**Cordless robotic pool cleaner**

**Who it is for**
- Owners of private pools who want floor and walls cleaned without a hose or a floating cable.
- The buyer is a brand selling online. The parcel goes straight to the customer, who has only a leaflet for help, so a unit that arrives damaged or clogs in its first week comes back.

**What it must do**
- Clean floors and walls, and cover a 150 m² floor on one charge.
- Run 2 hours per charge.
- Hold 4 litres of debris, up to 1 kg wet, and take in whole leaves.
- Offer four settings: off, automatic, floor only, walls only. Wet hands must be able to set them, and "off" must stop all motion.

**Handling**
- At most 530 x 440 x 270 mm and 10 kg dry.
- Lifted by hand or with a 20 mm pole hook: 150 N upward, and 200 N when hauled out nose down and full of water.
- Any cover that the owner opens takes 40 N at its edge when open.
- Emptied without tools. A blocked pump is cleared at home with a screwdriver.

**Environment**
- IP68 at 3 m depth, in chlorinated water of 5 to 35 °C, and left in the sun.
- Sealed spaces withstand 0.5 bar from inside.
- Works after a 0.8 m drop in its carton.

**Making it**
- 30,000 a year.
- The maker moulds plastics and assembles by hand. Its moulds can have slides, but no unscrewing cores.

# The design

## What the wall asks for

The floor is the easy half. A 272 mm brush at 0.185 m/s sweeps 0.185 x 0.272 x 7,200 = 362 m² in two hours, over twice the area asked for, which leaves room for overlap and turns.

A wall needs a force that presses the robot against it. The pump can supply this if it throws its water straight away from the surface: 245 L/min through the 2,570 mm² ring between throat and hub leaves at 1.6 m/s and pushes back with 4.1 kg/s x 1.6 = 6.5 N. With wet rubber at a friction of 0.5, that holds about 3.2 N. The robot must therefore be almost weightless under water.

## A flooded hull with one dry box

A sealed hull of about 300 x 390 x 190 mm would displace 22 litres. A 9 kg robot would float and need some 13 kg of ballast, which breaks the mass limit. So the hull floods, and only one box of 234 x 120 x 82 mm, with a dome for the pump motor, stays dry. Three foam floats and a steel plate trim the rest. I estimate 2.6 N of weight under water, to be tested.

The box holds both drive motors, the pump motor, the battery and the main board. At 0.5 bar its cover is pushed off with 0.05 N/mm² x 235 x 121 mm = 1,420 N, or 79 N on each of 18 screws. A 3 mm silicone cord lies in a 2.3 mm groove, so it is squeezed by 0.7 mm. Three shafts leave through 8 x 16 x 5 lip seals. Box and cover are flame-retardant PC-ABS because of the lithium cells.

## Tracks instead of wheels

With two driven wheels out of four, only about half of the 6.5 N presses on driven rubber. That holds 1.6 N, less than the weight. Four driven wheels need another transmission on each side. A track uses the whole force with one motor a side.

The front wheel is 154 mm over the cleats and the rear idler 95 mm, 347 mm apart along the floor. The TPU track is moulded 2.6 mm short between centres, and its stretch replaces a tensioner.

A ring of 82 teeth inside the front wheel meets an 18-tooth pinion on the motor, module 1.5. The gearmotor gives 0.65 N m at 113 rpm on 22.2 V. At 90% the wheel gets 0.65 x 4.56 x 0.9 = 2.7 N m at 25 rpm. The pinion's shank runs in a bush beside its teeth, which relieves gearhead and seal.

## The brush borrows the wheel's gear

A separate brush motor would need another shaft seal. Instead, a second 18-tooth pinion in each ring turns half of the brush, also at 113 rpm. The fin tips, 48 mm out, move at 0.57 m/s, three times the travel speed. Each half needs about 0.3 N m by estimate, or 0.3 x 4.56 / 0.9 = 1.5 N m at the wheel. That leaves 1.15 N m / 71 mm = 16 N of pull a side against 2.6 N of weight.

Both halves turn on one 10 mm stainless rod. Fins are TPE, bushes HDPE, and pool water lubricates them.

## Flow before suction

At 3.7 kPa the 245 L/min are 15 W of hydraulic power. A centrifugal pump making 20 kPa from the same 15 W would pass only 45 L/min, and most of the jet would be gone. So the impeller is axial, with four blades, in a 60 mm throat with five guide vanes above it. On a wall it takes an estimated 0.126 N m at 2,600 rpm, or 34 W; the motor is rated at 0.14 N m and 40 W. Gap filler carries the motor's heat into the dome, which stands in the inflow.

Water enters the basket through one open slot of 160 x 30 mm, so leaves meet no bars. A ribbed silicone flap closes it when the pump stops. The inside averages 198 x 134 x 158 mm; less 0.16 litres for the raised inlet, that is 4.0 litres. Its walls carry 150 micron cloth.

## Battery and the off position

A 6S2P pack of 3.5 Ah cells, with 22.2 V and 7.0 Ah, holds 155 Wh. The load is 2.5 A on the floor and 2.8 A on walls. At over 100 Wh the parcel ships as class 9 goods; a smaller pack would miss the two hours.

A push button needs a sealed plunger. A slider with a magnet needs none: Hall switches on a potted board read it through the plastic. It has four places 16 mm apart. Under the knob a sprung plunger runs over 32° ramps that meet in crests, so the slider doesn't rest between places. In "off" no switch is closed, and the motor supply is cut. A broken lead does the same.

## Handle, lid and hook

A hollow in the shell leaves 27 mm ahead of the grip and 30 mm under it, enough for fingers or the hook. The bow has three screws a side. A 150 N lift acts 113 mm behind its front edge and loads each rear screw with about 123 N. On 8 mm of thread that is under 2 MPa of shear, where ASA bears over 20 MPa.

The lid turns on two curved arms and opens 100°. At its edge, 40 N bends each arm with 20 N x 232 mm = 4,640 N mm. The 12 x 4.4 mm section sees 44 MPa, under half the strength of damp PA6-GF30. A push at a corner can load one arm almost alone, with up to 88 MPa, which leaves too little in hand.

## Plastics and moulds

At 30,000 a year nearly every plastic piece is injection moulded. Hull, lid and side covers are ASA for the sun, the grip is PC-ABS, and the glossy visor PC. Wheels are acetal. Pinions are PBT-GF30, which takes up little water. General walls are 2.4 mm, the tub's 2.8 mm, with 0.55 to 1° of draft on most faces. Where steel shuts on steel, many faces lean 4°. The charging cap is tapped after moulding, as there are no unscrewing cores.

## Leads, assembly, service

Motor and battery leads stay inside the dry box. Three M12 plugs with different pole counts join it to the upper body, so none fits another's socket. Their loops let the upper body hang 150 mm up while they are screwed on. No lead crosses a moving joint.

The dry box is closed and leak-tested first, then screwed into the tub. The finished upper body follows, then brush and track frames, wheels, tracks and covers.

The owner lifts the basket out by hand. To clear the impeller, the lid opens, two screws free the grille, and grille and duct lift out.

## Check against the brief

- **Volume:** moulds suit 30,000 a year; cost is not worked out.
- **Size:** met, 480 x 396 x 238 mm over brush, tracks, hubcaps and grille, where 530 x 440 x 270 mm are allowed.
- **Mass:** met, 9 kg estimated against 10 kg.
- **Floor area:** met by swept area; the route is to be tested.
- **Two hours:** met by calculation, at 7.0 Ah / 2.8 A = 2.5 h on walls alone, or 2.0 h with a fifth lost to age. Cells of 2.6 Ah would last only 1.86 h there. The 3.5 Ah cells have the same size, but they cost more, take longer to charge and weigh about 4 g more each, or 48 g in all. The steel plate is kept to 70 g for their sake: the 55 g it saves weigh 48 g under water, so the robot still holds on walls.
- **Debris:** 4.0 litres, met with nothing to spare. Leaf intake is to be tested.
- **Walls:** expected to hold with leaves aboard, to be tested. Missed with 1 kg of sand, which adds about 6 N under water; sand is floor work. Holding it would take a jet of (2.6 + 6) / 0.5 = 17 N and about four times the pump's power, so I ask the buyer: may every wall run start with an empty basket, and automatic do the walls first? Even then the 3.2 - 2.6 = 0.6 N to spare carries only 0.1 kg of sand, so what it picks up between walls is to be tested.
- **Settings and off:** met for the four places and for off, which cuts the motors' supply. The three cleaning programs are software, to be tested, as is the grip of wet fingers on the knob, which stands 6.5 mm high.
- **Lifting, hook, open lid:** the hook has room. The bow's screws hold under 150 N by calculation. The lid's arms do so only for a push at mid-edge; they must become thicker, unless a sum shows that the lid spreads a corner load over both. The shell that carries bow and lid and the 200 N haul are to be tested.
- **IP68, 0.5 bar, chlorine, temperature, sun:** to be tested. Each box is checked at 0.5 bar.
- **Carton drop:** to be tested. At 50 g the battery pulls 323 N, or 81 N on each clamp screw.
- **Emptying and clearing the pump:** emptying is met. Clearing the pump safely is missed, as the slider and its sprung plunger lie loose while the grille is off. A nudge could then start the pump under someone's fingers. The grille must hold both captive, so that the magnet lifts off with it and the motors lose their supply; this may cost an extra retaining piece. To be worked out are ledges under the slider's plate, which reaches only 0.1 mm past its runners at the rear, and a stop that keeps the plunger in its bore.

Two weak spots stay open. The pump motor has only a tenth of torque in hand on walls, by estimate; the torque must be measured, and a stronger motor fitted if it exceeds the rating. A 40 N track pull tilts the stub axles by an estimated 0.8°, and a jammed track can pull twice as hard; I must work out whether the track then stays on its sprockets, and stiffen the stubs if not. For service, a new brush sleeve means taking off that side's track frame, and the sealed battery is a workshop job.

I have still to put the captive slider into the model below, and to thicken the lid's arms or show that they hold a corner load. I won't release it without both. I also need the buyer's answer on the walls first: a yes changes only software and the leaflet, but a no means a stronger pump and a much larger battery, as the pump alone would use 4 x 34 W x 2 h = 272 Wh.

design.py (build123d, millimetres) builds the pieces and their assembly, and ends with product, the parts list, where each made piece names the folder of its shop programs. Its other words: bodies: what moves as one, the first standing still; joins: how the copies of a body hold; joints: a tree, each at 0 in the pose drawn; stops: copies that meet at the end of a range; couples: gears, screws, belts and cables; followers: pushed along until they touch; springs: their two ends; cables: drawn only; order: each copy with the way it comes from, and how far; show: about six seconds of the product at work; limbs: a latch, tab or flap that bends as part of its piece; yearly: how many are made in a year; spec: the ratings, loads, sizes and flows of such a product; drives: what moves each axis; tools: tool points with their payload. Part 1 of 4:

FILE: design.py
"""Cordless tracked pool cleaner: two track drives with geared brush halves, one axial pump, a 4 litre basket.

x to the robot's left, y to the rear, z up from the floor; millimetres and degrees.
"""
import functools
import math

from build123d import *


# ---- Mouldings and their screws
WALL = 2.4
TUB_WALL = 2.8
DRAFT, LEAST_DRAFT, SHUT_OFF = 1, 0.55, 4  # the last where a mould's steel shuts on steel
CORNER_R, HULL_R, BILGE_R, ROOT_R = 1.2, 1.8, 3, 0.7  # inside corners: between walls, the same in tub and dry box, over the tub's floor, and at the roots of ribs and bosses
GAP = 0.3
SMALL, LARGE = 2.9, 3.5  # thread-forming screws
PILOT = {SMALL: 2.3, LARGE: 2.7}
CLEAR = {SMALL: 3.3, LARGE: 3.9}
BOSS = {SMALL: 6.2, LARGE: 7.4}

# ---- Tracks
TOOTH_PITCH = 13.2
WHEEL_TEETH, IDLER_TEETH, TRACK_TEETH = 34, 20, 80
WHEEL_R = WHEEL_TEETH * TOOTH_PITCH / (2 * math.pi)
IDLER_R = IDLER_TEETH * TOOTH_PITCH / (2 * math.pi)
BELT, CLEAT, BELT_TOOTH = 3.2, 4, 3.5
TRACK_STRETCH = 2.6  # the track is drawn as moulded, this much shorter between centres: 0.5% of stretch tensions it and brings it to the sprockets' pitch
CLEAT_PHASE = 6.4  # first cleat, along the belt from its nose
WHEELBASE = 347.3
WHEEL_Y, WHEEL_Z = -158, WHEEL_R + BELT / 2 + CLEAT
IDLER_Y, IDLER_Z = WHEEL_Y + WHEELBASE, IDLER_R + BELT / 2 + CLEAT
CENTRES = math.hypot(WHEELBASE, WHEEL_R - IDLER_R)
SLOPE = math.degrees(math.atan2(WHEEL_R - IDLER_R, WHEELBASE))

# Stations of the running gear, outward from the inner face of the track frame
FRAME_X = 148.5
FRAME_WEB, FRAME_RIM = 3, 5.8
TRACK_IN, TRACK_OUT = 6.5, 47
TEETH_IN, TEETH_OUT = 15.5, 38
PINION_IN, RING_IN, GEAR_FACE = 4.5, 5.5, 8
STUB_END, STUB_R, DISC_HEX = 32.5, 10, 9
DRUM_END = 40.5
COVER_IN, COVER_OUT = 42, 48
HUBCAP_R, HUBCAP_OUT, HUBCAP_GAP = 62.5, 49.5, 1.1
COVER_HOLLOW = 24  # the side cover's ring is solid as far as this behind the wheel's axis
SOCKETS, SOCKET_R, SOCKET_TOP = (115, 255), 18, 31  # the side cover's clips, along the line of centres
MOUNTS, MOUNT_END = ((-150, 122), (-122, 45), (25, 43), (25, 80), (132, 36), (132, 69)), 8.5  # y, z of the frame's screws
FRAME_RIB, STUB_RING, SPINE, RIB_LOW, RIB_HIGH = 2.2, 20, 30, 12.5, 24  # ribs that keep the stub axles square against the track's pull
SHANK_D, PINION_BOSS, PINION_BOSS_D, PINION_BUSH_D = 13.4, 6, 23, 17.4  # the motor pinion's bearing in the frame
SHANK_PLAY, PINION_END_PLAY = 0.3, 0.6  # in its bush, before that is pressed in, and over the bush's flange

# ---- Wet gears: a ring in each wheel, one pinion on the motor and one on the brush
MODULE, RING_TEETH, PINION_TEETH, BACKLASH = 1.5, 82, 18, 0.3
GEAR_CENTRES = MODULE * (RING_TEETH - PINION_TEETH) / 2
GEAR_RATIO = RING_TEETH / PINION_TEETH
MOTOR_ANGLE, BRUSH_ANGLE = 8, 220  # the fitted brush reaches 1.7 below the cleats, and the floor bends its fins by that
MOTOR_Y, MOTOR_Z = WHEEL_Y + GEAR_CENTRES * math.cos(math.radians(MOTOR_ANGLE)), WHEEL_Z + GEAR_CENTRES * math.sin(math.radians(MOTOR_ANGLE))
BRUSH_Y, BRUSH_Z = WHEEL_Y + GEAR_CENTRES * math.cos(math.radians(BRUSH_ANGLE)), WHEEL_Z + GEAR_CENTRES * math.sin(math.radians(BRUSH_ANGLE))

# ---- Brush
BRUSH_IN, BRUSH_LENGTH, BRUSH_R = 3.8, 132, 48
FINS, FIN_SEGMENTS, FIN_SLIT, FIN_ROOT, FIN_TIP = 24, 6, 2, 2.2, 1.5
SLEEVE_R, CORE_R, CORE_BORE, KEYS = 32.5, 29.3, 27, 4
CORE_LEAD, GATE_POCKET = 0.8, 0.7  # the chamfer at the core's mouth clears the radius on the hub; a pocket in the hub over each key clears the core's gate
CORE_CROWN = 0.65  # the core's draft from its middle to both ends, which the sleeve's bore follows
SLEEVE_GRIP = 1.2  # the sleeve is drawn as moulded, 4% under its core; stretched onto it, it grows by nearly this much in radius
FIN_R = BRUSH_R - SLEEVE_GRIP
DISC_R, DISC = 34.5, 2.5
FLOOD_HOLES, FLOOD_R, FLOOD_D = 8, 20.5, 7  # in each hub: the rollers fill and drain through them
JOURNAL_R, BRUSH_HEX, BRUSH_BOSS_R, BRUSH_BOSS = 9.5, 15, 28, 7
ROD_D, ROD_LENGTH = 10, 267.2

# ---- Upper body. It leans back as a whole; its heights are taken square to that lean.
LEAN, LEAN_Z = 2.4, 200
TOP = Pos(0, 0, LEAN_Z) * Rot(-LEAN, 0, 0) * Pos(0, 0, -LEAN_Z)
SKIRT_Z, STEP_Z, SILL_Z, ROOF_Z, LEDGE_Z, RIM_Z = 146, 178.5, 182, 208.5, 210.7, 213.3
# Plans: z, front, rear, half width, y of the widest place, radii of front, side and rear, radii of front and rear corners
HOOD = ((SKIRT_Z, -210.5, 195, 156.3, 8, 1500, 4200, 900, 36, 42),
        (163, -207, 192, 155, 8, 1200, 2600, 800, 41, 42),
        (180, -201.5, 186, 151.8, 4, 900, 1400, 700, 46, 42),
        (196, -191, 180, 146, 0, 700, 1400, 700, 55, 40),
        (211, -175.3, 174, 138.3, 0, 580, 1300, 700, 63, 36))
HOOD_RIM = (RIM_Z, -171.5, 170, 134.2, 0, 560, 1300, 700, 59, 32)
EAVE = ((STEP_Z, -60, 234, 152.4, 48, 900, 800, 540, 20, 62),
        (196, -60, 229, 145.2, 22, 900, 950, 560, 20, 62),
        (211, -60, 222, 138, 8, 900, 1150, 600, 20, 60))
EAVE_RIM = (RIM_Z, -56, 218, 134.2, 8, 900, 1150, 600, 16, 56)
SCOOP_HALF, SCOOP_Z = 62, 156  # the hollow under the handle, for a hand or the pole's hook
NECK = ((SCOOP_Z - 6, 60, 169.4, 121.4, 115, 900, 2000, 500, 10, 40), (LEDGE_Z, 61, 168, 120, 115, 900, 2000, 500, 10, 40))
SEAM = (LEDGE_Z, -169, 180, 131.4, 0, 560, 1400, 450, 56, 40)
VISOR = ((SILL_Z, -198.5, 100, 148, 4, 850, 1400, 700, 46, 20), (ROOF_Z, -177.6, 100, 139.6, 0, 590, 1300, 700, 64, 20))
LINER = (RIM_Z, 0, 214.5, 131.5, 8, 900, 1000, 600, 10, 53)
GRIP = ((186, 0, 196, 125.2, 8, 900, 1000, 640, 10, 48), (202, 0, 198, 126.4, 8, 900, 1000, 630, 10, 48),
        (209, 0, 201, 127, 8, 900, 1000, 620, 10, 49), (RIM_Z + 0.2, 0, 207, 128.2, 8, 900, 1000, 610, 10, 51))
# Top surface: y, half width and height of the crease, height of the panel's edge, of its middle, and of the flank
CROWN = ((-174, 79, 212, 212.2, 212.8, 207.5), (-146, 82, 217, 217.4, 218.8, 210.6), (-108, 86, 220.7, 220.5, 222, 211.9),
         (-64, 90, 222.7, 220.3, 222, 212.7), (-17, 91, 223.2, 220.5, 222, 212.9), (32, 91, 223.2, 220.5, 222, 212.9),
         (82, 88, 222, 219.5, 221, 212.6), (124, 85, 219.5, 218, 219.2, 212), (158, 83, 215.6, 215.7, 216.2, 209.8),
         (184, 82, 212, 212.2, 212.9, 206.8))
CROWN_HALF, CREASE_WIDTH = 134, 11
LID_SEAM_Y, LID_SEAM_Z, LID_SEAM_BEVEL, LID_GAP = -19, 218, 14, 0.8
BOW_Y, HANDLE_Y, HANDLE_SEAT_Z = 113, 153, 201.4
VISOR_END, STRIP_START, STRIP_END, STRIP_Z = -80, -113.5, -39, 202.3
DASHES = ((134.6, -118.5, 10), (132.3, -128.6, 21), (128.8, -138.4, 32), (124, -147.1, 43), (117.5, -155.8, 54), (109.4, -162.1, 65), (100.1, -167.7, 76))  # x, y, heading
DASH, DASH_R = 5.6, 1.2
BAR_HALF, BAR_Z = 76.5, 205.2
WINDOW_X, WINDOW_Y, WINDOW_Z, WINDOW_D = 57, -183.2, 197, 19
VISOR_SLOPE = 40
SIDE_WINDOW_Y, SIDE_WINDOW_Z, SIDE_WINDOW_X, SIDE_WINDOW_D, SIDE_SLOPE = -103, 191.5, 141, 17, 18
PORT_X, PORT_Y, PORT_Z, CAP_THREAD = 156.6, -66, 173, 7.5
PORT_FLATS, PORT_NUT, PORT_NOSE, CAP_LIFT, CAP_FLOOR = 18.4, 4, 12.2, 2, 11.4  # the charging socket's M20 x 1.5 barrel
CAP_MOUTH = PORT_NUT - CAP_LIFT + GAP

# ---- Grille, slider
POD = ((221, -133.8, -4.5, 84.8, -32, 3000, 600, 900, 36, 25), (232.5, -98.5, -23.5, 72.5, -42, 1500, 600, 900, 19, 15))
OUTLET_HALF, OUTLET_FRONT, OUTLET_REAR, OUTLET_R = 70.5, -98, -23.5, 18
TRAY_HALF, TRAY_FRONT, TRAY_REAR = 71.5, -94, -18.5  # the blue tray under the bars
BARS, BAR_PITCH, BAR_WIDTH, BAR_SLOT = 11, 12.2, 5.6, 2
POD_Z, POD_FALL = 230, 2.2  # the outlet's height in its middle, and its fall to the rear in degrees
RECESS_HALF, RECESS_FRONT, RECESS_REAR, RECESS_Z, RECESS_BEVEL = 28.5, -127, -107, 223, 25
SLIDER_Y, SLIDER_OFF, SLIDER_STEP, SLIDER_PLACES = -111.5, -24, 16, 4
# Under the knob a plunger runs over ramps that meet in crests, so that the slider has no rest between its places
RAMP, CREST_Z, GUIDE_HALF, GUIDE_X, MAGNET_Y = 32, LEDGE_Z - 4, 4.5, 11, -122
PLUNGER_D, PLUNGER_LENGTH, PLUNGER_NOSE, PLUNGER_FLOOR, PLUNGER_BORE_Z = 5.6, 11.5, 1.5, 3, 218.8
VALLEY_Z = CREST_Z - SLIDER_STEP / 2 * math.tan(math.radians(RAMP))
PLUNGER_Z = VALLEY_Z + PLUNGER_NOSE * (1 / math.cos(math.radians(RAMP)) - 1)
POD_CLIP_X, POD_CLIP_HALF, POD_CLIP_Z = 25, 4, 213.6
POD_BARB_Z = POD_CLIP_Z - 1.3

# ---- Lid
HINGE_X, HINGE_Y, HINGE_Z, LID_OPEN = 117, -52, 207, 100
ARM, ARM_IN, ARM_OUT, ARM_FOOT_Z, ARM_SCREWS = 4.4, 38, 50, 206, (8, 36)
ARM_FOOT, LUG_HALF, LUG_AT, STOP_Z = 11.4, 7, 42, 198  # the lugs of an arm meet ribs of the shell when the lid is open
TAB_HALF, TAB_Y = 43, 161.5
LATCH_Y, LATCH_Z, LATCH_HALF, LATCH_TURN = 164.5, 206.5, 10, 15
CATCH_Y, CATCH_Z, LATCH_SPRING_Y, LATCH_SPRING = 162, 197, 152, 7.5

# ---- Screws of the upper body, as x, y on the left side
TOWERS = ((84, -157, 190), (124, 62, 150), (129, 134.5, 162))  # with the height at which tub and shell meet
DECK_SCREWS = ((82, -124), (104, -29))
POD_SCREWS = ((83, -10),)  # under the lid
VISOR_SCREWS = ((109.3, -144.5, 54), (121, -95, 0))  # with the heading of the tab
BOW_SCREWS = ((130.5, 120), (128.3, 143), (124.5, 163))
HANDLE_SCREWS = ((30, 207.3), (78, 202.6))
VENT_X, VENT_Y, ROOF_VENTS = 62, 207.6, ((55, -158),)
VISOR_TAB_Z = STRIP_Z - 0.2

# ---- Tub; the upper three plans lean with the body
FLOOR_Z = 18
TUB = ((FLOOR_Z, -194, 170, 138.3, 0, 1100, 15000, 1200, 25, 27), (FLOOR_Z + 6, -199, 176, 143.4, 0, 1100, 15000, 1200, 30, 32),
       (139, -203, 187, 145.9, 0, 1100, 15000, 1200, 30, 34), (147, -206.8, 191.6, 152.8, 8, 1500, 4500, 900, 34.5, 38),
       (149.5, -206.9, 191.7, 152.9, 8, 1500, 4500, 900, 34.5, 38))
ARCH_R, ARCH_RISE = 52, 18
FLUTES, FLUTE_PITCH, FLUTE_Y, FLUTE_Z = 20, 10.5, 10, 97
INLET_Y, INLET_LENGTH, INLET_WIDTH, THROAT_Z = 50, 160, 30, 42
DRAIN_Y, DRAIN_SLOTS, DRAIN_PITCH = 109, 12, 13
# A second drain over the brush is the lowest place when the robot hangs from its handle
NOSE_DRAIN_Y, NOSE_DRAIN_Z, NOSE_SLOTS, NOSE_SLOT_Y, NOSE_FLAP, NOSE_STUDS = -165, 110, 9, 17.5, (126, 35), (-45, 0, 45)
FLAP_LENGTH, FLAP_WIDTH, FLAP, FLAP_STUDS, FLAP_Y = 168, 46, 1.2, (-60, 0, 60), 27
FLAP_RIBS, FLAP_RIB_PITCH, FLAP_RIB, FLAP_RIB_HIGH = 11, 15, 2, 4
SKIRT_SCREWS, SKIRT_GRIP, SKIRT_BOSS_Z = ((108, 22), (108, 78)), 2, 32
BALLAST_Y, BALLAST_HOLE, BALLAST_Z, BALLAST = -52, 60, 31, (140, 26, 2.5)
# With rollers and hull flooded, floats and ballast leave 2.6 N of weight under water, which the jet and the suction hold on a wall
FLOAT_Y, FLOAT_Z, FLOAT, FLOAT_PEGS = -182, 121, (208, 26, 58), (-90, 90)
TOP_FLOAT_X, TOP_FLOAT_Y, TOP_FLOAT, TOP_FLOAT_PEGS = 89, -76, (132, 38, 68), (-40, 40)
PEG, PEG_HOLE, PEG_LENGTH = 12, 9, 24

# ---- Dry box
BOX_HALF, BOX_FRONT, BOX_REAR, BOX_Z, BOX_TOP, BOX_WALL, BOX_FLANGE = 117, -135, -15, 38, 120, 3.6, 11
BOX_FEET, BOX_FOOT_Z = ((100, -118), (100, -32)), 24.3
BOX_SCREW_PITCH, END_SCREW_PITCH = 35, 20  # the pair at each end stands clear of the motor's pad
END_SCREWS = [(BOX_FRONT + BOX_REAR + way * END_SCREW_PITCH) / 2 for way in (-1, 1)]
BOX_SCREWS = [(k * BOX_SCREW_PITCH, y) for k in range(-2, 3) for y in (BOX_FRONT - 7, BOX_REAR + 7)] + [
    (side * (BOX_HALF + out), y) for side in (1, -1) for out, y in ((3.5, BOX_FRONT - 3.5), *((7, y) for y in END_SCREWS), (3.5, BOX_REAR + 3.5))]
CORD, GROOVE, GROOVE_DEPTH, GROOVE_OUT = 3, 3.9, 2.3, 0.7
MOTOR_SEAT, MOTOR_PAD, FACE_WASHER, SHAFT_END = 112.9, 117.3, 1, 140
MOTOR_PCD, MOTOR_PILOT, SHAFT_D, SHAFT_FLAT, FLAT_LENGTH = 28, 12, 8, 3, 14  # face of a 36 mm planetary gearhead
SEAL_D, SEAL = 16, 5  # radial shaft seal 8 x 16 x 5
PUMP_Y, DOME_R, DOME_Z, IMPELLER_Z = -47.5, 27, 169.6, 186
THROAT_R, THROAT_WALL, BLADES, VANES, DUCT_Z, DUCT_TOP, DUCT_EAR_X = 30, 3.2, 4, 5, 184, 223, 76
GUARD_FINS, GUARD_R = 14, 24
INLETS, INLETS_Y, VALVE = {"light": -38, "switch": 0, "charge": 38}, -104, (-43, -72)
PROBE_X, PROBE_Y, PROBE_STAND = 28, -124, 4
COVER_TOP, RING_GROOVE = BOX_TOP + BOX_WALL, (15.9, 1.15)
COVER_RIBS, COVER_RIB_Y, COVER_RIB_Z = (19, 57, 85), -88, BOX_TOP - 11
BATTERY, BATTERY_Y = (113, 68, 39), -54.5
CLAMP_SCREWS, CLAMP_Z = [(x, y) for x in (-70, 70) for y in (-15, 15)], 53
BOARD, BOARD_Z, BOARD_HOLES = (150, 66), 92, [(x, y) for x in (-50, 50) for y in (-24, 24)]
PLUGS = {"light": -35, "battery": -14, "switch": 3, "charge": 21, "probes": 35}  # x of the plugs at the main board's front edge
PUMP_PLUG = (40, 20)  # x, y on the main board; the drive motors' plugs are in the middle of its ends
LIGHT_BOARD, LIGHT_BOARD_Y, LIGHT_BOARD_Z = (76, 12), -160, 200
SWITCH_BOARD, SWITCH_BOARD_Y, SWITCH_BOARD_Z, PCB = (66, 13), MAGNET_Y - 2.5, 203.9, 1.6
# x, y of the parts on these two boards; each lamp has its resistor beside it, and each Hall switch its capacitor
LAMPS, LIGHT_CAPACITOR, BESIDE = [(9 * k - 31.5, 3.6) for k in range(8)], (7.5, -2.6), 3.6
HALL_SWITCHES = [(SLIDER_OFF + k * SLIDER_STEP, MAGNET_Y - SWITCH_BOARD_Y) for k in range(1, SLIDER_PLACES)]
LAMP_RESISTORS, HALL_CAPACITORS = [(x + BESIDE, y - 1) for x, y in LAMPS], [(x - BESIDE, y) for x, y in HALL_SWITCHES]

# ---- Basket
BASKET_HALF, BASKET_Y, BASKET_DEPTH, BASKET_Z, BASKET_TOP, BASKET_WALL, BASKET_RIM = 103, 76, 142, 24.5, 192, 2.4, 3
MESH, MESH_LOW, MESH_HIGH = 0.3, 52, 178
TRAY_Z, BASKET_GRIP_Z = 184.5, 212.3  # underside of the lid's sunk middle, and top of its grip
HOOK_HALF, HOOK, HOOK_Z, BARB = 10, 1.8, 179, 1.8
GUIDE_Z, GUIDE_TOP, GUIDE_LEAD = THROAT_Z + 3, 72, 9  # the tub's guides have centred the basket before it meets the throat
BASKET_PAD, BASKET_PAD_Z = 4, 218.6  # its height is that of the lid's underside


# ---- Shapes that many pieces use
def both(places):
    """Places on the left side, with their twins on the right."""
    return [(side * x, *rest) for x, *rest in places for side in (1, -1)]


def rod(start, end, r, r_end=None):
    start, end = Vector(start), Vector(end)
    plane = Plane(start, z_dir=end - start)
    if r_end is None or abs(r_end - r) < 1e-6:
        return Solid.make_cylinder(r, (end - start).length, plane)
    return Solid.make_cone(r, r_end, (end - start).length, plane)


def post(x, y, root, tip, d, draft=DRAFT):
    """An upright boss, d across at its tip."""
    return rod((x, y, root), (x, y, tip), d / 2 + abs(tip - root) * math.tan(math.radians(draft)), d / 2)


def pin(x, y, start, end, d):
    return rod((x, y, start), (x, y, end), d / 2)


def bore(x, y, mouth, floor, d):
    """A cored hole with the least draft, d across at its floor."""
    return post(x, y, mouth, floor, d, LEAST_DRAFT)


def pilot(x, y, mouth, floor, screw_d):
    """The cored hole for a thread-forming screw; it has its size 6 mm in."""
    return bore(x, y, mouth, floor, PILOT[screw_d] - 2 * (abs(floor - mouth) - 6) * math.tan(math.radians(LEAST_DRAFT)))


def oblong(x0, x1, y0, y1, z, r):
    wire = Wire.make_polygon([(x0, y0, z), (x1, y0, z), (x1, y1, z), (x0, y1, z)])
    return Face(wire).fillet_2d(r, Face(wire).vertices()).outer_wire() if r else wire


def block(x0, x1, y0, y1, root, tip, r=0, draft=0.0):
    """A block with corners r that has these sizes at its root, and narrows toward its tip by the draft."""
    (x0, x1), (y0, y1), less = sorted((x0, x1)), sorted((y0, y1)), abs(tip - root) * math.tan(math.radians(draft))
    if not draft:
        return Solid.extrude(Face(oblong(x0, x1, y0, y1, root, r)), (0, 0, tip - root))
    return Solid.make_loft([oblong(x0, x1, y0, y1, root, r), oblong(x0 + less, x1 - less, y0 + less, y1 - less, tip, r and r - less)], ruled=True)


def rib(start, end, root, tip, thick):
    """An upright rib between two places, so thick at its root, with the least draft."""
    run = Vector(end) - Vector(start)
    return Pos(*start) * Rot(0, 0, math.degrees(math.atan2(run.Y, run.X))) * block(0, run.length, -thick / 2, thick / 2, root, tip, draft=LEAST_DRAFT)


def turned(*points):
    """A ring about z from its section, as (r, z); a third size rounds that corner."""
    section = Face(Wire.make_polygon([(r, 0, z) for r, z, *_ in points]))
    for r, z, radius in (point for point in points if len(point) == 3):
        section = section.fillet_2d(radius, [section.vertices().sort_by_distance((r, 0, z))[0]])
    return Solid.revolve(section, 360, Axis.Z)


def across(points, x0, x1):
    """A prism along x from its side view, as (y, z)."""
    return Solid.extrude(Face(Wire.make_polygon([(x0, y, z) for y, z in points])), (x1 - x0, 0, 0))


def ruled(*sections):
    return Solid.make_loft([s if isinstance(s, Wire) else Wire.make_polygon(s) for s in sections], ruled=True)


def plan(z, front, rear, half, widest, bow_front, bow_side, bow_rear, r_front, r_rear):
    """A plan of eight tangent arcs: bowed front, sides and rear, and round corners."""
    side, path = Vector(half - bow_side, widest), []
    for end, bow, r, way in ((front, bow_front, r_front, 1), (rear, bow_rear, r_rear, -1)):
        centre = Vector(0, end + way * bow)
        span, a, b = centre - side, bow_side - r, bow - r
        along = (a * a - b * b + span.length**2) / (2 * span.length)
        corner = side + span.normalized() * along + Vector(span.Y, -span.X).normalized() * way * math.sqrt(a * a - along * along)
        u, v = (corner - centre).normalized(), (corner - side).normalized()
        path += [corner + w * r for w in (u, (u + v).normalized(), v)][::way]
    path.insert(3, side + ((path[2] + path[3]) / 2 - side).normalized() * bow_side)
    ring = [(p.X, p.Y, z) for p in path] + [(0, rear, z)] + [(-p.X, p.Y, z) for p in path[::-1]] + [(0, front, z)]
    return Wire([Edge.make_three_point_arc(ring[k], ring[k + 1], ring[(k + 2) % 16]) for k in range(0, 16, 2)])


def inset(row, by, z=None, front=1.0, rear=1.0, side=1.0):
    """A plan drawn in all round, and at another height if z is given."""
    return (row[0] if z is None else z, row[1] + by * front, row[2] - by * rear, row[3] - by * side, row[4], *(r - by for r in row[5:]))


def walled(rows, wall):
    """The plans that lie a wall's thickness inside the given ones, square to the surface."""
    near = [(rows[max(k - 1, 0)], rows[min(k + 1, len(rows) - 1)]) for k in range(len(rows))]
    return [inset(row, wall, None, *(math.hypot(1, (b[i] - a[i]) / (b[0] - a[0])) for i in (1, 2, 3))) for row, (a, b) in zip(rows, near)]


def skin(rows, wall=0.0, below=0.0, above=0.0, straight=False):
    """The smooth body through plans, or the room inside its wall, which may run on past the first and the last."""
    rows = walled(rows, wall)
    rows[0], rows[-1] = inset(rows[0], 0, rows[0][0] - below), inset(rows[-1], 0, rows[-1][0] + above)
    return Solid.make_loft([plan(*row) for row in rows], ruled=straight or len(rows) == 2)


def upright(row, root, tip, by=0.0, draft=DRAFT):
    """A drafted prism on a plan."""
    return ruled(plan(*inset(row, by, root)), plan(*inset(row, by + abs(tip - root) * math.tan(math.radians(draft)), tip)))


def zone(y0=-300, y1=300, z0=-50, z1=300, x0=-250, x1=250):
    return block(x0, x1, y0, y1, z0, z1)


def ring_of(shape, count, start=0.0):
    return [shape.rotate(Axis.Z, start + 360 * k / count) for k in range(count)]


def twins(shape):
    return [shape, shape.mirror(Plane.YZ)]


def inside_corners(part, where=lambda middle: True):
    """The edges at which a solid's faces meet in a sharp inside corner, chosen by where their middles lie."""
    sides, found = {}, []
    for face in part.faces():
        for edge in face.edges():
            sides.setdefault(edge, []).append((face, edge))
    for (face, edge), (other, _) in (pair for pair in sides.values() if len(pair) == 2):
        middle = edge @ 0.5
        if where(middle) and face.normal_at(middle).cross(other.normal_at(middle)).dot(edge % 0.5) < -0.7:
            found.append(edge)
    return found


def at_height(*heights):
    return lambda middle: any(abs(middle.Z - z) < 0.01 for z in heights)


# ---- Upper body
@functools.cache
def crown(lower=0.0):
    """All that lies under the top surface of deck and lid."""
    sections = []
    for y, x, crease, edge, middle, flank in CROWN:
        at = lambda u, z: Vector(u, y, z - lower)
        right = [at(x - CREASE_WIDTH, edge), at(x, crease), at(CROWN_HALF, flank), Vector(CROWN_HALF, y, 190)]
        path = right + [Vector(-p.X, p.Y, p.Z) for p in right[::-1]]
        sections.append(Wire([*(Edge.make_line(a, b) for a, b in zip(path, path[1:])), Edge.make_spline([path[-1], at(0, middle), path[0]])]))
    return Solid.make_loft(sections)


def behind_seam(shift):
    """What lies behind the bevelled seam between deck and lid."""
    run = 30 * math.tan(math.radians(LID_SEAM_BEVEL))
    return across([(LID_SEAM_Y + shift + run, LID_SEAM_Z - 30), (300, LID_SEAM_Z - 30), (300, LID_SEAM_Z + 30), (LID_SEAM_Y + shift - run, LID_SEAM_Z + 30)], -200, 200)


def visor_window():
    return across([(-260, SILL_Z), (VISOR_END - 9, SILL_Z), (VISOR_END - 4.5, SILL_Z + 3), (VISOR_END, STRIP_Z - 0.2), (STRIP_END - 1.5, STRIP_Z - 0.2),
                   (STRIP_END + 0.3, ROOF_Z), (-260, ROOF_Z)], -200, 200)


def port_bulge(wall=0.0):
    """The flat on the left flank that carries the charging socket; it runs down to the skirt."""
    def section(x, r):
        ends = [(x, PORT_Y - r - 1, SKIRT_Z - wall), (x, PORT_Y - r, PORT_Z), (x, PORT_Y + r, PORT_Z), (x, PORT_Y + r + 1, SKIRT_Z - wall)]
        return Wire([Edge.make_line(*ends[:2]), Edge.make_three_point_arc(ends[1], (x, PORT_Y, PORT_Z + r), ends[2]), Edge.make_line(*ends[2:]), Edge.make_line(ends[3], ends[0])])
    return ruled(section(PORT_X - 17, 22 - wall), section(PORT_X - wall, 15.5 - wall * 0.6))


def scoop(wall=0.0):
    return block(-SCOOP_HALF - wall, SCOOP_HALF + wall, 140, 260, SCOOP_Z - wall, STEP_Z + 1, draft=-20)


def latch_pocket(wall=0.0, draft=DRAFT):
    """As wide as the latch between the lid's lugs, which fill it."""
    half = LATCH_HALF + 4 + GAP + wall
    return block(-half, half, 141, 200 if wall else LATCH_Y + 1, CATCH_Z + WALL - wall, 230, draft=-draft)


@functools.cache
def shell_room(wall):
    """The room inside the shell, a wall's thickness under its skin."""
    top = LEDGE_Z - wall * (LEDGE_Z - ROOF_Z) / WALL
    with BuildPart() as room:
        add(skin(HOOD, wall, below=0.5) & zone(z1=top))
        add([block(-250, 250, BOW_Y - wall, 300, STEP_Z - wall, 230, draft=-DRAFT), scoop(wall)], mode=Mode.SUBTRACT)
        add(skin(NECK, wall) & zone(z1=top))
        add(latch_pocket(wall), mode=Mode.SUBTRACT)
        add(port_bulge(wall))
    return room.part


def bay_opening():
    """For the basket, with a notch on each side for the tabs of its lid."""
    notch = HOOK_HALF + 6
    return [block(-BASKET_HALF - 7, BASKET_HALF + 7, 0, 152, 190, 215, 14), block(-BASKET_HALF - 12, BASKET_HALF + 12, BASKET_Y - notch, BASKET_Y + notch, 205, 215, 3)]


PUMP_ON_ROOF = PUMP_Y - (LEDGE_Z - LEAN_Z) * math.tan(math.radians(LEAN))  # where the pump's axis passes the leaning roof


def duct_opening():
    """Leaves the duct free to follow the pump's axis; the duct's tray covers the gap."""
    return pin(0, PUMP_ON_ROOF, ROOF_Z - 1, RIM_Z, 2 * (THROAT_R + THROAT_WALL + 1.3))


def slider_groove(wall=0.0):
    """Sunk in the roof: its sides guide the slider, and its floor is the row of ramps."""
    first, half, lower = SLIDER_OFF - SLIDER_STEP / 2, GUIDE_HALF + wall, wall / math.cos(math.radians(RAMP))
    end, top = -SLIDER_OFF + GUIDE_X + 2 + wall, ROOF_Z + 1.2 if wall else RIM_Z
    ramps = [(first + k * SLIDER_STEP / 2, (VALLEY_Z if k % 2 else CREST_Z) - lower) for k in range(2 * SLIDER_PLACES + 1)]
    side = [(-end, top), (-end, CREST_Z - lower), *ramps, (end, CREST_Z - lower), (end, top)]
    floor = Solid.extrude(Face(Wire.make_polygon([(x, SLIDER_Y - 10, z) for x, z in side])), (0, 20, 0))
    return floor & block(-end + 0.2, end - 0.2, SLIDER_Y - half, SLIDER_Y + half, CREST_Z, RIM_Z, draft=-0.6).fuse(
        block(-end + 0.2, end - 0.2, SLIDER_Y - half, SLIDER_Y + half, CREST_Z, VALLEY_Z - 4, draft=0.6))


def resin_room(size, depth, draft=0.0):
    """The well round a board whose underside is z = 0. The board lies on ledges, and resin runs round its ends to fill the room over its parts."""
    half, width = (v / 2 + 0.2 for v in size)
    return [block(-half, half, -width, width, PCB, -depth, draft=-draft), block(1 - half, half - 1, 1 - width, width - 1, PCB + 3, 0, draft=-draft),
            block(-half - 2, half + 2, -3, 3, PCB + 3, -depth, draft=-draft)]


def hinge_ribs():
    """The frame under the roof round a hinge arm. Two of its cross ribs stop the open lid."""
    wall = lambda x0, x1, y0, y1: block(x0, x1, y0, y1, ROOF_Z + 1, STOP_Z, draft=0.6)
    front, stop, side = HINGE_Y - 31, HINGE_Y + LUG_AT, LUG_HALF + 1.6
    return [*(wall(x - 1, x + 1, front - 0.5, stop + 3.2) for x in (HINGE_X - side, HINGE_X + side)),
            *(wall(HINGE_X - 20, end, y - 0.8, y + 0.8) for y, end in ((front, HINGE_X + side), (stop - 2.8, 160), (stop + 2.8, 160)))]


def arm_slots():
    """Openings in the roof for an arm's plate, for its lugs on their way in, and for its foot."""
    slot = lambda half, y0, y1: block(HINGE_X - half, HINGE_X + half, y0, y1, 195, 215, draft=-0.6)
    return [slot(ARM / 2 + 0.15, HINGE_Y - 12, 0), slot(LUG_HALF + 0.3, HINGE_Y - 29.6, HINGE_Y - 10),
            block(BASKET_HALF - 8, HINGE_X + ARM_FOOT / 2 + 0.6, HINGE_Y + ARM_OUT - 2.5, ARM_SCREWS[1] + 9, 205, 215)]


def shell_leg(x, y, z, wall=0.0):
    """A hollow leg from the roof down to a tower of the tub."""
    return rod((x, y, z + 13 + wall), (x, y, LEDGE_Z - 1 + 2 * bool(wall)), 5.5 - wall, 6.8 - wall)


def make_shell():
    with BuildPart() as shell:
        add([skin(HOOD), skin([HOOD[-1], HOOD_RIM])])
        add(skin(EAVE) & zone(-10, BOW_Y + 5, z1=200))  # the eave of the handle grows out of the flank
        add(port_bulge())
        add([block(-250, 250, BOW_Y, 300, STEP_Z, 230, draft=-DRAFT), scoop()], mode=Mode.SUBTRACT)
        add(skin(NECK))
        fillet(inside_corners(shell.part, lambda middle: middle.Y > BOW_Y + 2 and middle.Z < STEP_Z + 1), CORNER_R)  # round the neck's foot and the hollow for the fingers
        add(upright(SEAM, LEDGE_Z, RIM_Z + 1, draft=-DRAFT), mode=Mode.SUBTRACT)
        add([latch_pocket(), block(-LATCH_HALF - 4.4, LATCH_HALF + 4.4, LATCH_Y, 200, LATCH_Z - 3.6 - GAP, 230, draft=-DRAFT)], mode=Mode.SUBTRACT)
        add(shell_room(WALL), mode=Mode.SUBTRACT)
        fillet(inside_corners(shell.part, shell_room(WALL / 2).is_inside), CORNER_R)
        # a ledge all round seats on the tub's rim, so that the pump draws through the basket only; ribs carry the handle's pull
        within, rim = skin(HOOD, 1), TUB[-1][0]
        add((within & zone(z0=rim, z1=STEP_Z - 1)).cut(upright(TUB[-1], rim - 1, STEP_Z, 1.3, 0.6), port_bulge(WALL), scoop(1)))
        fillet(inside_corners(shell.part, lambda middle: at_height(SCOOP_Z - WALL)(middle) and abs(middle.X) < 1), CORNER_R)
        add([twin for y in (TOWERS[2][1], 153) for twin in twins((block(90, 160, y - 0.8, y + 0.8, STEP_Z - 1, STEP_Z - 13, draft=0.6) & within) - skin(NECK, 1))])
        # window for the visor, with a bevelled sill
        add((upright(HOOD[2], SILL_Z - WALL, SILL_Z, 1.5, 0) - upright(HOOD[2], SILL_Z - 4, SILL_Z + 1, 7.5, 0)) & zone(y1=VISOR_END - 8))
        add(visor_window(), mode=Mode.SUBTRACT)
        add(zone(y1=VISOR_END - 9, z0=SILL_Z - 4, z1=SILL_Z + 1) - skin([inset(HOOD[2], -3.5, SILL_Z - 4.5), inset(VISOR[0], 0.2, SILL_Z + 0.3)]), mode=Mode.SUBTRACT)
        # bosses, troughs for the hinge pins and the potting well of the switch board
        front, middle, rear = (both([tower]) for tower in TOWERS)
        add([post(x, y, ROOF_Z + 1, z, BOSS[LARGE]) for x, y, z in front])
        add([shape for x, y, z in middle for shape in (shell_leg(x, y, z), post(x, y, z + 14, z, BOSS[LARGE]))])
        add([post(x, y, STEP_Z - 1, z, BOSS[LARGE]) for x, y, z in rear])
        add([post(x, y, ROOF_Z + 1, VISOR_TAB_Z, BOSS[SMALL]) for x, y, _ in both(VISOR_SCREWS)])
        add(twins(block(HINGE_X - 11.6, HINGE_X + 11.6, HINGE_Y - 4.5, HINGE_Y + 4.5, ROOF_Z + 1, HINGE_Z - 4.4, draft=DRAFT)))
        add([twin for wall in hinge_ribs() for twin in twins(wall & within)])
        half, depth = (size / 2 + 0.2 for size in SWITCH_BOARD)
        add([block(-half - 3.8, half + 3.8, SWITCH_BOARD_Y - depth - 2, SWITCH_BOARD_Y + depth + 1.5, ROOF_Z + 1, SWITCH_BOARD_Z - 5, 2, DRAFT), slider_groove(1.8)])
        add([slider_groove(), *(Pos(0, SWITCH_BOARD_Y, SWITCH_BOARD_Z) * room for room in resin_room(SWITCH_BOARD, 8, 0.6))], mode=Mode.SUBTRACT)
        # bosses for the grille, pins that clock the duct and keepers over the floats
        add([post(x, y, ROOF_Z + 1, LEDGE_Z - 10, BOSS[SMALL]) for x, y in both(POD_SCREWS)])
        add(twins(post(DUCT_EAR_X, PUMP_ON_ROOF, LEDGE_Z - 1, LEDGE_Z + 4, 2.8)))
        add(twins(block(TOP_FLOAT_X - 0.9, TOP_FLOAT_X + 0.9, -86, -62, ROOF_Z + 1, COVER_TOP + TOP_FLOAT[2] - 2, draft=0.6)))
        add([pilot(x, y, LEDGE_Z + 1, LEDGE_Z - 8.3, SMALL) for x, y in both(POD_SCREWS)], mode=Mode.SUBTRACT)
        add([shell_leg(x, y, z, 2) for x, y, z in middle], mode=Mode.SUBTRACT)
        add([pilot(x, y, z - 1, z + (13.5 if z < 180 else 17), LARGE) for x, y, z in both(TOWERS)], mode=Mode.SUBTRACT)
        add([pilot(x, y, VISOR_TAB_Z - 1, LEDGE_Z + 1, SMALL) for x, y, _ in both(VISOR_SCREWS)], mode=Mode.SUBTRACT)
        # openings in the roof: basket, catch, duct, hinge arms
        add([*bay_opening(), block(-LATCH_HALF - 2, LATCH_HALF + 2, 145, CATCH_Y, 190, 215)], mode=Mode.SUBTRACT)
        add(duct_opening(), mode=Mode.SUBTRACT)
        add([twin for slot in arm_slots() for twin in twins(slot)], mode=Mode.SUBTRACT)
        add(twins(block(HINGE_X - 9.2, HINGE_X + 9.2, HINGE_Y - 2.05, HINGE_Y + 2.05, HINGE_Z - 2, 215, draft=-0.6)), mode=Mode.SUBTRACT)
        add([pin(x, y, ROOF_Z - 1, RIM_Z, CLEAR[SMALL]) for x, y in both(DECK_SCREWS + ROOF_VENTS)], mode=Mode.SUBTRACT)
        add([pin(x, y, STEP_Z - 4, STEP_Z + 1, CLEAR[LARGE]) for x, y in both(BOW_SCREWS)], mode=Mode.SUBTRACT)
        add([pin(SLIDER_OFF + k * SLIDER_STEP, SLIDER_Y + 3, VALLEY_Z - 4, CREST_Z, 2) for k in range(SLIDER_PLACES)], mode=Mode.SUBTRACT)  # sand falls through
        add(port_hole(), mode=Mode.SUBTRACT)
    return shell.part


def flatted(d, flats, z0, z1):
    return pin(0, 0, z0, z1, d) & block(-d, d, -flats / 2, flats / 2, z0, z1)


def port_hole():
    """Its flats keep the socket from turning with the cap."""
    return outward(1, PORT_Y, PORT_Z, PORT_X) * flatted(20.2, PORT_FLATS + 0.15, -4, 2)


def liner_seat(wall=0.0, draft=DRAFT):
    """The recess in the bow that takes the blue handle."""
    return upright(LINER, RIM_Z + 1, HANDLE_SEAT_Z - wall, -wall) & block(-200, 200, HANDLE_Y - GAP - wall, 300, HANDLE_SEAT_Z - 5, 220, draft=-draft)


def make_handle_bow():
    with BuildPart() as bow:
        add([skin(EAVE), skin([EAVE[-1], EAVE_RIM])])
        add(skin(EAVE, WALL, below=0.5) - liner_seat(WALL), mode=Mode.SUBTRACT)
        # three bosses a side, joined by a web and tied to the skin
        webs = [*zip(BOW_SCREWS, BOW_SCREWS[1:]), *(((x, y), (160, y)) for x, y in BOW_SCREWS[:2]), (BOW_SCREWS[2], (160, 178))]
        foot = [post(x, y, RIM_Z - 1.5, STEP_Z, BOSS[LARGE], 0.6) for x, y in BOW_SCREWS] + [rib(a, b, RIM_Z - 1.5, STEP_Z, 2.2) for a, b in webs]
        add(twins(foot[0].fuse(*foot[1:]) & skin(EAVE, 1)))
        add(block(-200, 200, -100, BOW_Y + 0.1, STEP_Z - 1, 220, draft=DRAFT), mode=Mode.SUBTRACT)
        add(liner_seat(), mode=Mode.SUBTRACT)
        add(upright(SEAM, 195, RIM_Z + 1, 0.2), mode=Mode.SUBTRACT)
        add(upright(GRIP[1], 195, RIM_Z + 1, -WALL - GAP, 0) & zone(y0=HANDLE_Y - GAP), mode=Mode.SUBTRACT)
        # a flange behind the grip closes the section to a channel
        shelf = HANDLE_SEAT_Z - WALL
        flange = upright(GRIP[1], shelf + 1, GRIP[0][0] + 1, -2 * WALL - 0.8, 0.6) - block(-200, 200, -100, HANDLE_Y - 2, STEP_Z, 220, draft=DRAFT)
        add(flange - upright(GRIP[1], shelf + 2, GRIP[0][0], -WALL - GAP - 0.1, -0.6))
        add([pilot(x, y, STEP_Z - 1, STEP_Z + 30, LARGE) for x, y in both(BOW_SCREWS)], mode=Mode.SUBTRACT)
        add([pin(x, y, HANDLE_SEAT_Z - 4, HANDLE_SEAT_Z + 1, CLEAR[SMALL]) for x, y in both(HANDLE_SCREWS)], mode=Mode.SUBTRACT)
    return bow.part


def make_handle():
    with BuildPart() as handle:
        add(upright(LINER, HANDLE_SEAT_Z, RIM_Z, 0.3, 1.2) - (upright(LINER, HANDLE_SEAT_Z - 1, RIM_Z - WALL, 2.5, 1.2) & block(-120, 120, 167, 300, 190, 220, draft=DRAFT)))
        add((skin(GRIP, -WALL) & upright(LINER, GRIP[0][0], RIM_Z - 0.5, 1, 0)))
        add([post(x, y, RIM_Z - 2, HANDLE_SEAT_Z, BOSS[SMALL]) for x, y in both(HANDLE_SCREWS)])
        add(skin(GRIP, below=0.5), mode=Mode.SUBTRACT)
        add([block(-200, 200, -100, HANDLE_Y + 0.4, 220, 180, draft=0.6), upright(SEAM, RIM_Z + 1, LEDGE_Z - 1, -0.4)], mode=Mode.SUBTRACT)
        # air vents
        add([pin(x, VENT_Y, RIM_Z - 3, RIM_Z + 1, 2) for x in (VENT_X, -VENT_X)] + [block(-8, 8, LINER[2] - 2.2, 220, RIM_Z - 1.2, RIM_Z + 1)], mode=Mode.SUBTRACT)
        add([pilot(x, y, HANDLE_SEAT_Z - 1, HANDLE_SEAT_Z + 8, SMALL) for x, y in both(HANDLE_SCREWS)], mode=Mode.SUBTRACT)
    return handle.part

def top_panel():
    """Deck and lid before the seam parts them: the crowned skin with a rim that stands on the shell's ledge."""
    with BuildPart() as panel:
        add(upright(SEAM, LEDGE_Z, 230, 0.5) & crown())
        add(upright(SEAM, LEDGE_Z - 1, 230, 2.7) & crown(WALL), mode=Mode.SUBTRACT)
    return panel.part


POD_FOOT_Z = POD[0][0] + 8


def pod_foot(out):
    return upright(POD[0], POD_FOOT_Z, LEDGE_Z - 1, -out - 0.15)


def collar_slits():
    """Gaps in the deck's collar, each with the height at which it ends: for the air, at the lid's seam, and for the grille's barbs."""
    air = block(-100, 100, -61.5, -58, LEDGE_Z - 1, 226, draft=SHUT_OFF)
    seam = block(-100, 100, LID_SEAM_Y - 1.7, 0, LEDGE_Z - 1, 226, draft=SHUT_OFF)
    barbs = twins(block(POD_CLIP_X - POD_CLIP_HALF - 0.7, POD_CLIP_X + POD_CLIP_HALF + 0.7, -145, -125, LEDGE_Z - 1, POD_CLIP_Z, draft=SHUT_OFF))
    return [(air, 218.6), (seam, 217.8), *((barb, POD_CLIP_Z) for barb in barbs)]


def make_deck():
    with BuildPart() as deck:
        add(top_panel())
        add([post(x, y, 226, LEDGE_Z, BOSS[SMALL]) & crown(1) for x, y in both(DECK_SCREWS)])
        # keepers over the hinge pins
        add([block(x + way * 3, x + way * 8.8, HINGE_Y - 1.3, HINGE_Y + 1.3, HINGE_Z + 2.05, 222, draft=-0.6) & crown(1) for x in (HINGE_X, -HINGE_X) for way in (1, -1)])
        # a collar round the grille and a rib along the seam stand on the roof and shut out the pool; slits let the air go
        collar = upright(POD[0], LEDGE_Z, 226, -2, -0.6).fuse(*twins(rib((80, LID_SEAM_Y - 3), (CROWN_HALF, LID_SEAM_Y - 3), 226, LEDGE_Z, 1.6)))
        slits = [slit for slit, _ in collar_slits()]
        slits += twins(block(HINGE_X - ARM / 2 - GAP, HINGE_X + ARM / 2 + GAP, LID_SEAM_Y - 5, LID_SEAM_Y, HINGE_Z + 5, LEDGE_Z - 1))  # for the arms of the open lid
        add((collar & crown(1) & upright(SEAM, LEDGE_Z, 230, 1.5)).cut(*slits))
        add([behind_seam(-LID_GAP / 2), pod_foot(0.5)], mode=Mode.SUBTRACT)
        add([pilot(x, y, LEDGE_Z - 1, LEDGE_Z + 7.8, SMALL) for x, y in both(DECK_SCREWS)], mode=Mode.SUBTRACT)
    return deck.part


def tab_outline(out, z0, z1):
    corners = [(TAB_HALF + 6 + out, TAB_Y + 21), (TAB_HALF - 13 + out / 2, TAB_Y - out)]
    face = Face(Wire.make_polygon([(x, y, z0) for x, y in corners] + [(-x, y, z0) for x, y in corners[::-1]]))
    return Solid.extrude(face.fillet_2d(16, face.vertices().sort_by(Axis.Y)[:2]), (0, 0, z1 - z0))


def latch_bore(half, d):
    return rod((-half, LATCH_Y, LATCH_Z), (half, LATCH_Y, LATCH_Z), d / 2)


def make_lid():
    with BuildPart() as lid:
        add(top_panel() & behind_seam(LID_GAP / 2))
        # bosses for the hinge arms, stiffening ribs, seat and stop for the latch
        add([post(x, y, 222, ARM_FOOT_Z, BOSS[SMALL]) & crown(1) for x, y in both([(HINGE_X, y) for y in ARM_SCREWS])])
        spine = BASKET_HALF + 5.5
        ribs = [(spine - 0.65, spine + 0.65, ARM_SCREWS[0] - 3, 132, ARM_FOOT_Z - 2), (HINGE_X - 0.6, HINGE_X + 0.6, *ARM_SCREWS, ARM_FOOT_Z + 0.6),
                *((spine, HINGE_X, y + way - 0.7, y + way + 0.7, ARM_FOOT_Z + 0.3) for y in ARM_SCREWS for way in (-2, 2))]
        add([twin for sizes in ribs for twin in twins(block(*sizes, 225, draft=-0.6) & crown(1))])
        for y in (ARM_SCREWS[1] + 2, BASKET_Y - 13, BASKET_Y + 13, 120):  # each in three lengths that overlap, so that air passes forward
            add([block(x0, x1, v - 0.65, v + 0.65, 212, 225, draft=-0.6) & crown(1) for x0, x1, v in ((-88, 88, y), (76, spine, y + 4), (-spine, -76, y + 4))])
        # a lip stands on the shell all round the basket's bay, with two slits for air
        lip = (upright(NECK[1], LEDGE_Z, 225, 0.5, -0.6) & block(-130, 130, 104, TAB_Y - 0.6, LEDGE_Z, 225, draft=-0.6)) - (
            upright(NECK[1], LEDGE_Z - 1, 226, 1.8, 0.6) & block(-130, 130, 90, TAB_Y - 2, LEDGE_Z - 1, 226, draft=0.6))
        runs = (((-1, -1.2), (88, -1.2)), ((91, -0.5), (91, -14.7)), ((90.3, -14), (CROWN_HALF, -14)), ((118.5, 104.5), (CROWN_HALF, 104.5)))
        add(lip.fuse(*(twin for run in runs for twin in twins(rib(*run, 225, LEDGE_Z, 1.6)))) & crown(1) & upright(SEAM, LEDGE_Z, 230, 1.5))
        add(block(-LATCH_HALF - 2, LATCH_HALF + 2, TAB_Y - 1.9, TAB_Y - 0.7, LATCH_Z + 2.8, 212))
        add(post(0, LATCH_SPRING_Y, 215.5, LATCH_Z - 1 + LATCH_SPRING, 7))
        add(post(0, LATCH_SPRING_Y, 214, LATCH_Z - 3 + LATCH_SPRING, 3.4))
        add(post(0, LATCH_Y - 19, 216, LATCH_Z + 4.55, 3))
        add([pod_foot(LID_GAP), tab_outline(0.05, 205, 220)], mode=Mode.SUBTRACT)
        lug = [(152, 215), (TAB_Y - 1, 214.5), (TAB_Y - 0.9, LEDGE_Z), (LATCH_Y + 3.6, LEDGE_Z), (LATCH_Y + 3.4, LATCH_Z - 2), (LATCH_Y + 1.5, LATCH_Z - 3.6), (LATCH_Y - 3, LATCH_Z - 3.6)]
        add(twins(across(lug, LATCH_HALF + GAP, LATCH_HALF + 4)))
        add(latch_bore(20, 2.95), mode=Mode.SUBTRACT)
        add([pilot(x, y, ARM_FOOT_Z - 1, ARM_FOOT_Z + 7.5, SMALL) for x, y in both([(HINGE_X, y) for y in ARM_SCREWS])], mode=Mode.SUBTRACT)
    return lid.part


def make_latch():
    """A rocker: pressing the tab swings the hook forward from under the shell's catch."""
    with BuildPart() as latch:
        tab = lambda x, less: [(x, TAB_Y + 0.05 + less, 216.2 - less), (x, 182, 213.4 - less), (x, 182, 210.6 + less), (x, TAB_Y + 0.05 + less, 213.4 + less)]
        add(ruled(tab(-50, 0.5), tab(0, 0), tab(50, 0.5)) & tab_outline(0, 205, 220) & upright(SEAM, 205, 220, 0.5, 0))
        dish = ruled(*([(way * half, y, z) for way, half, y, z in ((-1, 25 + out, TAB_Y + 5.5 - out, 214.7 + up), (1, 25 + out, TAB_Y + 5.5 - out, 214.7 + up),
                                                                    (1, 36 + out, 183, 212.5 + up), (-1, 36 + out, 183, 212.5 + up))] for out, up in ((0, 0), (4, 2))))
        add(dish, mode=Mode.SUBTRACT)  # the hollow for the thumb
        with BuildSketch(Plane.YZ):  # hub, hook and tail
            Polygon((LATCH_Y + 2, 214), (TAB_Y + 0.6, 214.3), (TAB_Y, LATCH_Z + 1), (CATCH_Y - 3.2, LATCH_Z - 1), (LATCH_Y - 21, LATCH_Z - 1), (LATCH_Y - 21, LATCH_Z - 3.5),
                    (CATCH_Y - 3.2, LATCH_Z - 3.6), (CATCH_Y - 3.2, CATCH_Z - 4.5), (CATCH_Y - 1.2, CATCH_Z - 4.5), (CATCH_Y + 1.8, CATCH_Z - 1), (CATCH_Y + 1.8, CATCH_Z - 0.2),
                    (CATCH_Y - 0.2, CATCH_Z - 0.2), (CATCH_Y - 0.2, LATCH_Z - 3.6), (LATCH_Y + 2, LATCH_Z - 2), align=None)
            with Locations((LATCH_Y, LATCH_Z)):
                Circle(3.6)
        extrude(amount=LATCH_HALF, both=True, taper=0.6)
        add(post(0, LATCH_SPRING_Y, LATCH_Z - 2, LATCH_Z + 0.2, 3.2))
        add(twins(outward(1, LATCH_Y, LATCH_Z, 0) * bore(0, 0, LATCH_HALF + 1, 0, 3.2)), mode=Mode.SUBTRACT)
    return latch.part


def make_hinge_arm():
    """A gooseneck about the hinge pin, which is the x axis, with a channel for its foot."""
    foot, (first, last), stop = ARM_FOOT_Z - HINGE_Z, (y - HINGE_Y for y in ARM_SCREWS), STOP_Z - HINGE_Z
    with BuildPart() as arm:
        with BuildSketch(Plane.YZ):
            with Locations(Rot(0, 0, -LID_OPEN)):  # the spoke, as it lies when the lid is open
                Polygon((0, 4.3), (0, -4.3), (LUG_AT - 5, stop - 6), (60, stop - 6), (60, 4.3), align=None)
            Circle(ARM_OUT, mode=Mode.INTERSECT)
            Circle(4.6)
            Circle(2.1, mode=Mode.SUBTRACT)
        extrude(amount=ARM / 2, both=True)
        with BuildSketch(Plane.YZ):
            Circle(ARM_OUT)
            Circle(ARM_IN, mode=Mode.SUBTRACT)
            Polygon((0, foot), (-60 * math.tan(math.radians(LID_OPEN - 90)), -60), (60, -60), (60, foot), align=None, mode=Mode.INTERSECT)
            Polygon((ARM_OUT - 2, foot), (ARM_OUT - 6, foot - 21), (ARM_OUT + 4, foot - 12), (ARM_OUT + 4, foot), align=None)
        extrude(amount=ARM / 2, both=True)
        add(twins(Rot(-LID_OPEN, 0, 0) * Plane.YZ.location * block(LUG_AT - 4, LUG_AT + 4, stop - 4.2, stop, 0, LUG_HALF, draft=LEAST_DRAFT)))
        with BuildSketch(Plane.YZ):
            Polygon((ARM_OUT + 1, foot), (ARM_OUT + 1, foot - 12), (first + 4, foot - 12), (last + 6, foot - 5), (last + 6, foot), align=None)
        extrude(amount=ARM_FOOT / 2, both=True)
        add(block(-3.2, 3.2, first - 4.5, last + 3.8, foot - 3, foot - 13, 3, -0.6), mode=Mode.SUBTRACT)
        add([pin(0, y, foot - 4, foot + 1, CLEAR[SMALL]) for y in (first, last)], mode=Mode.SUBTRACT)
    return arm.part


OUTLET = Pos(0, (OUTLET_FRONT + OUTLET_REAR) / 2, POD_Z) * Rot(-POD_FALL, 0, 0)


def pod_body(wall=0.0):
    """The raised pod round the outlet, or the room under it."""
    foot = inset(POD[0], wall, POD[0][0] - wall * 0.8)
    head = inset(POD[1], wall * 0.5, POD[1][0] - wall * 0.9)
    body = skin([inset(foot, -0.2, LEDGE_Z - wall), foot, head], straight=True) - OUTLET * zone(z0=-wall)
    return body - block(-RECESS_HALF - wall, RECESS_HALF + wall, RECESS_FRONT - wall, RECESS_REAR + wall, RECESS_Z - wall, 240, 6 + wall, -RECESS_BEVEL)


def make_grille():
    half = (OUTLET_REAR - OUTLET_FRONT) / 2
    with BuildPart() as grille:
        add(pod_body() - pod_body(WALL))
        fillet(inside_corners(grille.part, pod_body(WALL / 2).is_inside), CORNER_R)
        # Two screws under the lid and two barbs under the deck hold it; it then lifts off, and the duct lifts out from over the impeller
        add([twin for x, y in POD_SCREWS for twin in twins(post(x, y, LEDGE_Z, LEDGE_Z + WALL, 9) + Pos(x, y) * Rot(0, 0, 43) * block(-8, 0, -4, 4, LEDGE_Z, LEDGE_Z + WALL))])
        front = POD[0][1]
        barb = [(front + 1, LEDGE_Z), (front - 0.3, LEDGE_Z), (front - 1.15, POD_BARB_Z), (front - 1.15, POD_BARB_Z + 0.6), (front + 1, POD_BARB_Z + 2.45)]
        add(twins(across(barb, POD_CLIP_X - POD_CLIP_HALF, POD_CLIP_X + POD_CLIP_HALF)))
        add(twins(post(DUCT_EAR_X, PUMP_ON_ROOF, 230, LEDGE_Z + WALL + 0.15, BOSS[SMALL]) & pod_body(1)))  # keepers over the duct's ears
        add(block(-45, 45, RECESS_REAR + 2.2, RECESS_REAR + 3.6, 229, LEDGE_Z + 0.5, draft=0.6) & pod_body(1))  # wall behind the slider
        add(OUTLET * block(-OUTLET_HALF, OUTLET_HALF, -half, half, -5, 2, OUTLET_R), mode=Mode.SUBTRACT)
        for k in range(BARS):
            x = (k - BARS // 2) * BAR_PITCH
            reach = half - OUTLET_R + math.sqrt(OUTLET_R**2 - max(abs(x) - OUTLET_HALF + OUTLET_R, 0) ** 2)
            side = [(-reach - 1.6, -1.6), (-reach - 1.6, -0.4), (-reach + 2, 2.2), (reach - 1, 2.2), (reach + 1.6, -0.4), (reach + 1.6, -1.6)]
            add(OUTLET * (across(side, x - BAR_WIDTH, x + BAR_WIDTH) & block(x - BAR_WIDTH / 2, x + BAR_WIDTH / 2, -50, 50, -1.6, 3, draft=2)))
            add(OUTLET * block(x - BAR_SLOT / 2, x + BAR_SLOT / 2, -reach + 4.5, reach - 2.5, -1.7, 3, 0.9, -4), mode=Mode.SUBTRACT)
        add(block(SLIDER_OFF - 2.9, -SLIDER_OFF + 2.9, SLIDER_Y - 3.7, SLIDER_Y + 3.7, 215, 230), mode=Mode.SUBTRACT)
        add([pin(x, y, LEDGE_Z - 1, LEDGE_Z + 4, CLEAR[SMALL]) for x, y in both(POD_SCREWS)] + twins(bore(DUCT_EAR_X, PUMP_ON_ROOF, LEDGE_Z, 225, 3.3)), mode=Mode.SUBTRACT)
    return grille.part


def make_slider():
    """Its origin is under the knob, level with the shell's roof."""
    top, magnet, guide = RECESS_Z - WALL - LEDGE_Z - 0.05, MAGNET_Y - SLIDER_Y, GUIDE_HALF - 0.15
    with BuildPart() as slider:
        add(block(-14, 14, magnet - 4.8, 5.5, top - 2, top, 2))
        add(block(-2.8, 2.8, -3.5, 3.5, top - 1, top + 3, 1))
        add(ruled(oblong(-2.8, 2.8, -3.5, 3.5, top + 3, 1), oblong(-2.1, 2.1, -1.5, 3.2, top + 9, 1)))
        add(block(-0.5, 0.5, -0.5, 4, top + 8.4, top + 10), mode=Mode.SUBTRACT)  # the pointer's groove
        # barrels for plunger and magnet, and two runners with tongues in the shell's groove
        mouth = CREST_Z - LEDGE_Z + GAP
        add([post(0, 0, top - 1, mouth, 2 * guide - 0.4, 0.6), post(0, magnet, top - 1, 0.2, 8.8, 0.6)])
        add([shape for x in (GUIDE_X, -GUIDE_X) for shape in (block(x - 0.9, x + 0.9, magnet - 3, 5.4, top - 1, 0.2, draft=0.6), block(x - 0.75, x + 0.75, -guide, guide, 1, mouth + 0.5))])
        add([pin(0, magnet, 0, 3.2, 5.94), post(0, magnet, 3, top - 2, 4.5), bore(0, 0, mouth - 1, PLUNGER_BORE_Z - LEDGE_Z, PLUNGER_D + GAP), post(0, 0, top - 3, top + 5, 2)], mode=Mode.SUBTRACT)
    return slider.part


def make_detent_plunger():
    """Its round nose is at z = 0, and its spring lies inside it."""
    r, nose = PLUNGER_D / 2, PLUNGER_NOSE
    edge = nose * math.sqrt(0.5)
    with BuildPart() as plunger:
        with BuildSketch(Plane.XZ):
            with BuildLine():
                RadiusArc((0, 0), (edge, nose - edge), -nose)
                Polyline((edge, nose - edge), (r - 0.08, nose - 2 * edge + r - 0.08), (r, PLUNGER_LENGTH), (2.05, PLUNGER_LENGTH), (1.95, PLUNGER_FLOOR), (0, PLUNGER_FLOOR), (0, 0))
            make_face()
        revolve(axis=Axis.Z)
    return plunger.part


# The sensor panel's frame: x across, y up the visor's slope, z out of it
FACE = Plane((0, WINDOW_Y, WINDOW_Z), x_dir=(1, 0, 0), z_dir=(0, -math.cos(math.radians(VISOR_SLOPE)), math.sin(math.radians(VISOR_SLOPE)))).location
SIDE_WINDOW = Plane((SIDE_WINDOW_X, SIDE_WINDOW_Y, SIDE_WINDOW_Z), x_dir=(0, 1, 0), z_dir=(math.cos(math.radians(SIDE_SLOPE)), 0, math.sin(math.radians(SIDE_SLOPE)))).location


def panel_outline(out, back=-9):
    corners = [(BAR_HALF + 3.4 + out, 26), (BAR_HALF - 7.5 + out, -13.5 - out)]
    face = Face(Wire.make_polygon([(x, y, back) for x, y in corners] + [(-x, y, back) for x, y in corners[::-1]]))
    return FACE * Solid.extrude(face.fillet_2d(11 + out, face.vertices().sort_by(Axis.Y)[:2]), (0, 0, 10 - back))
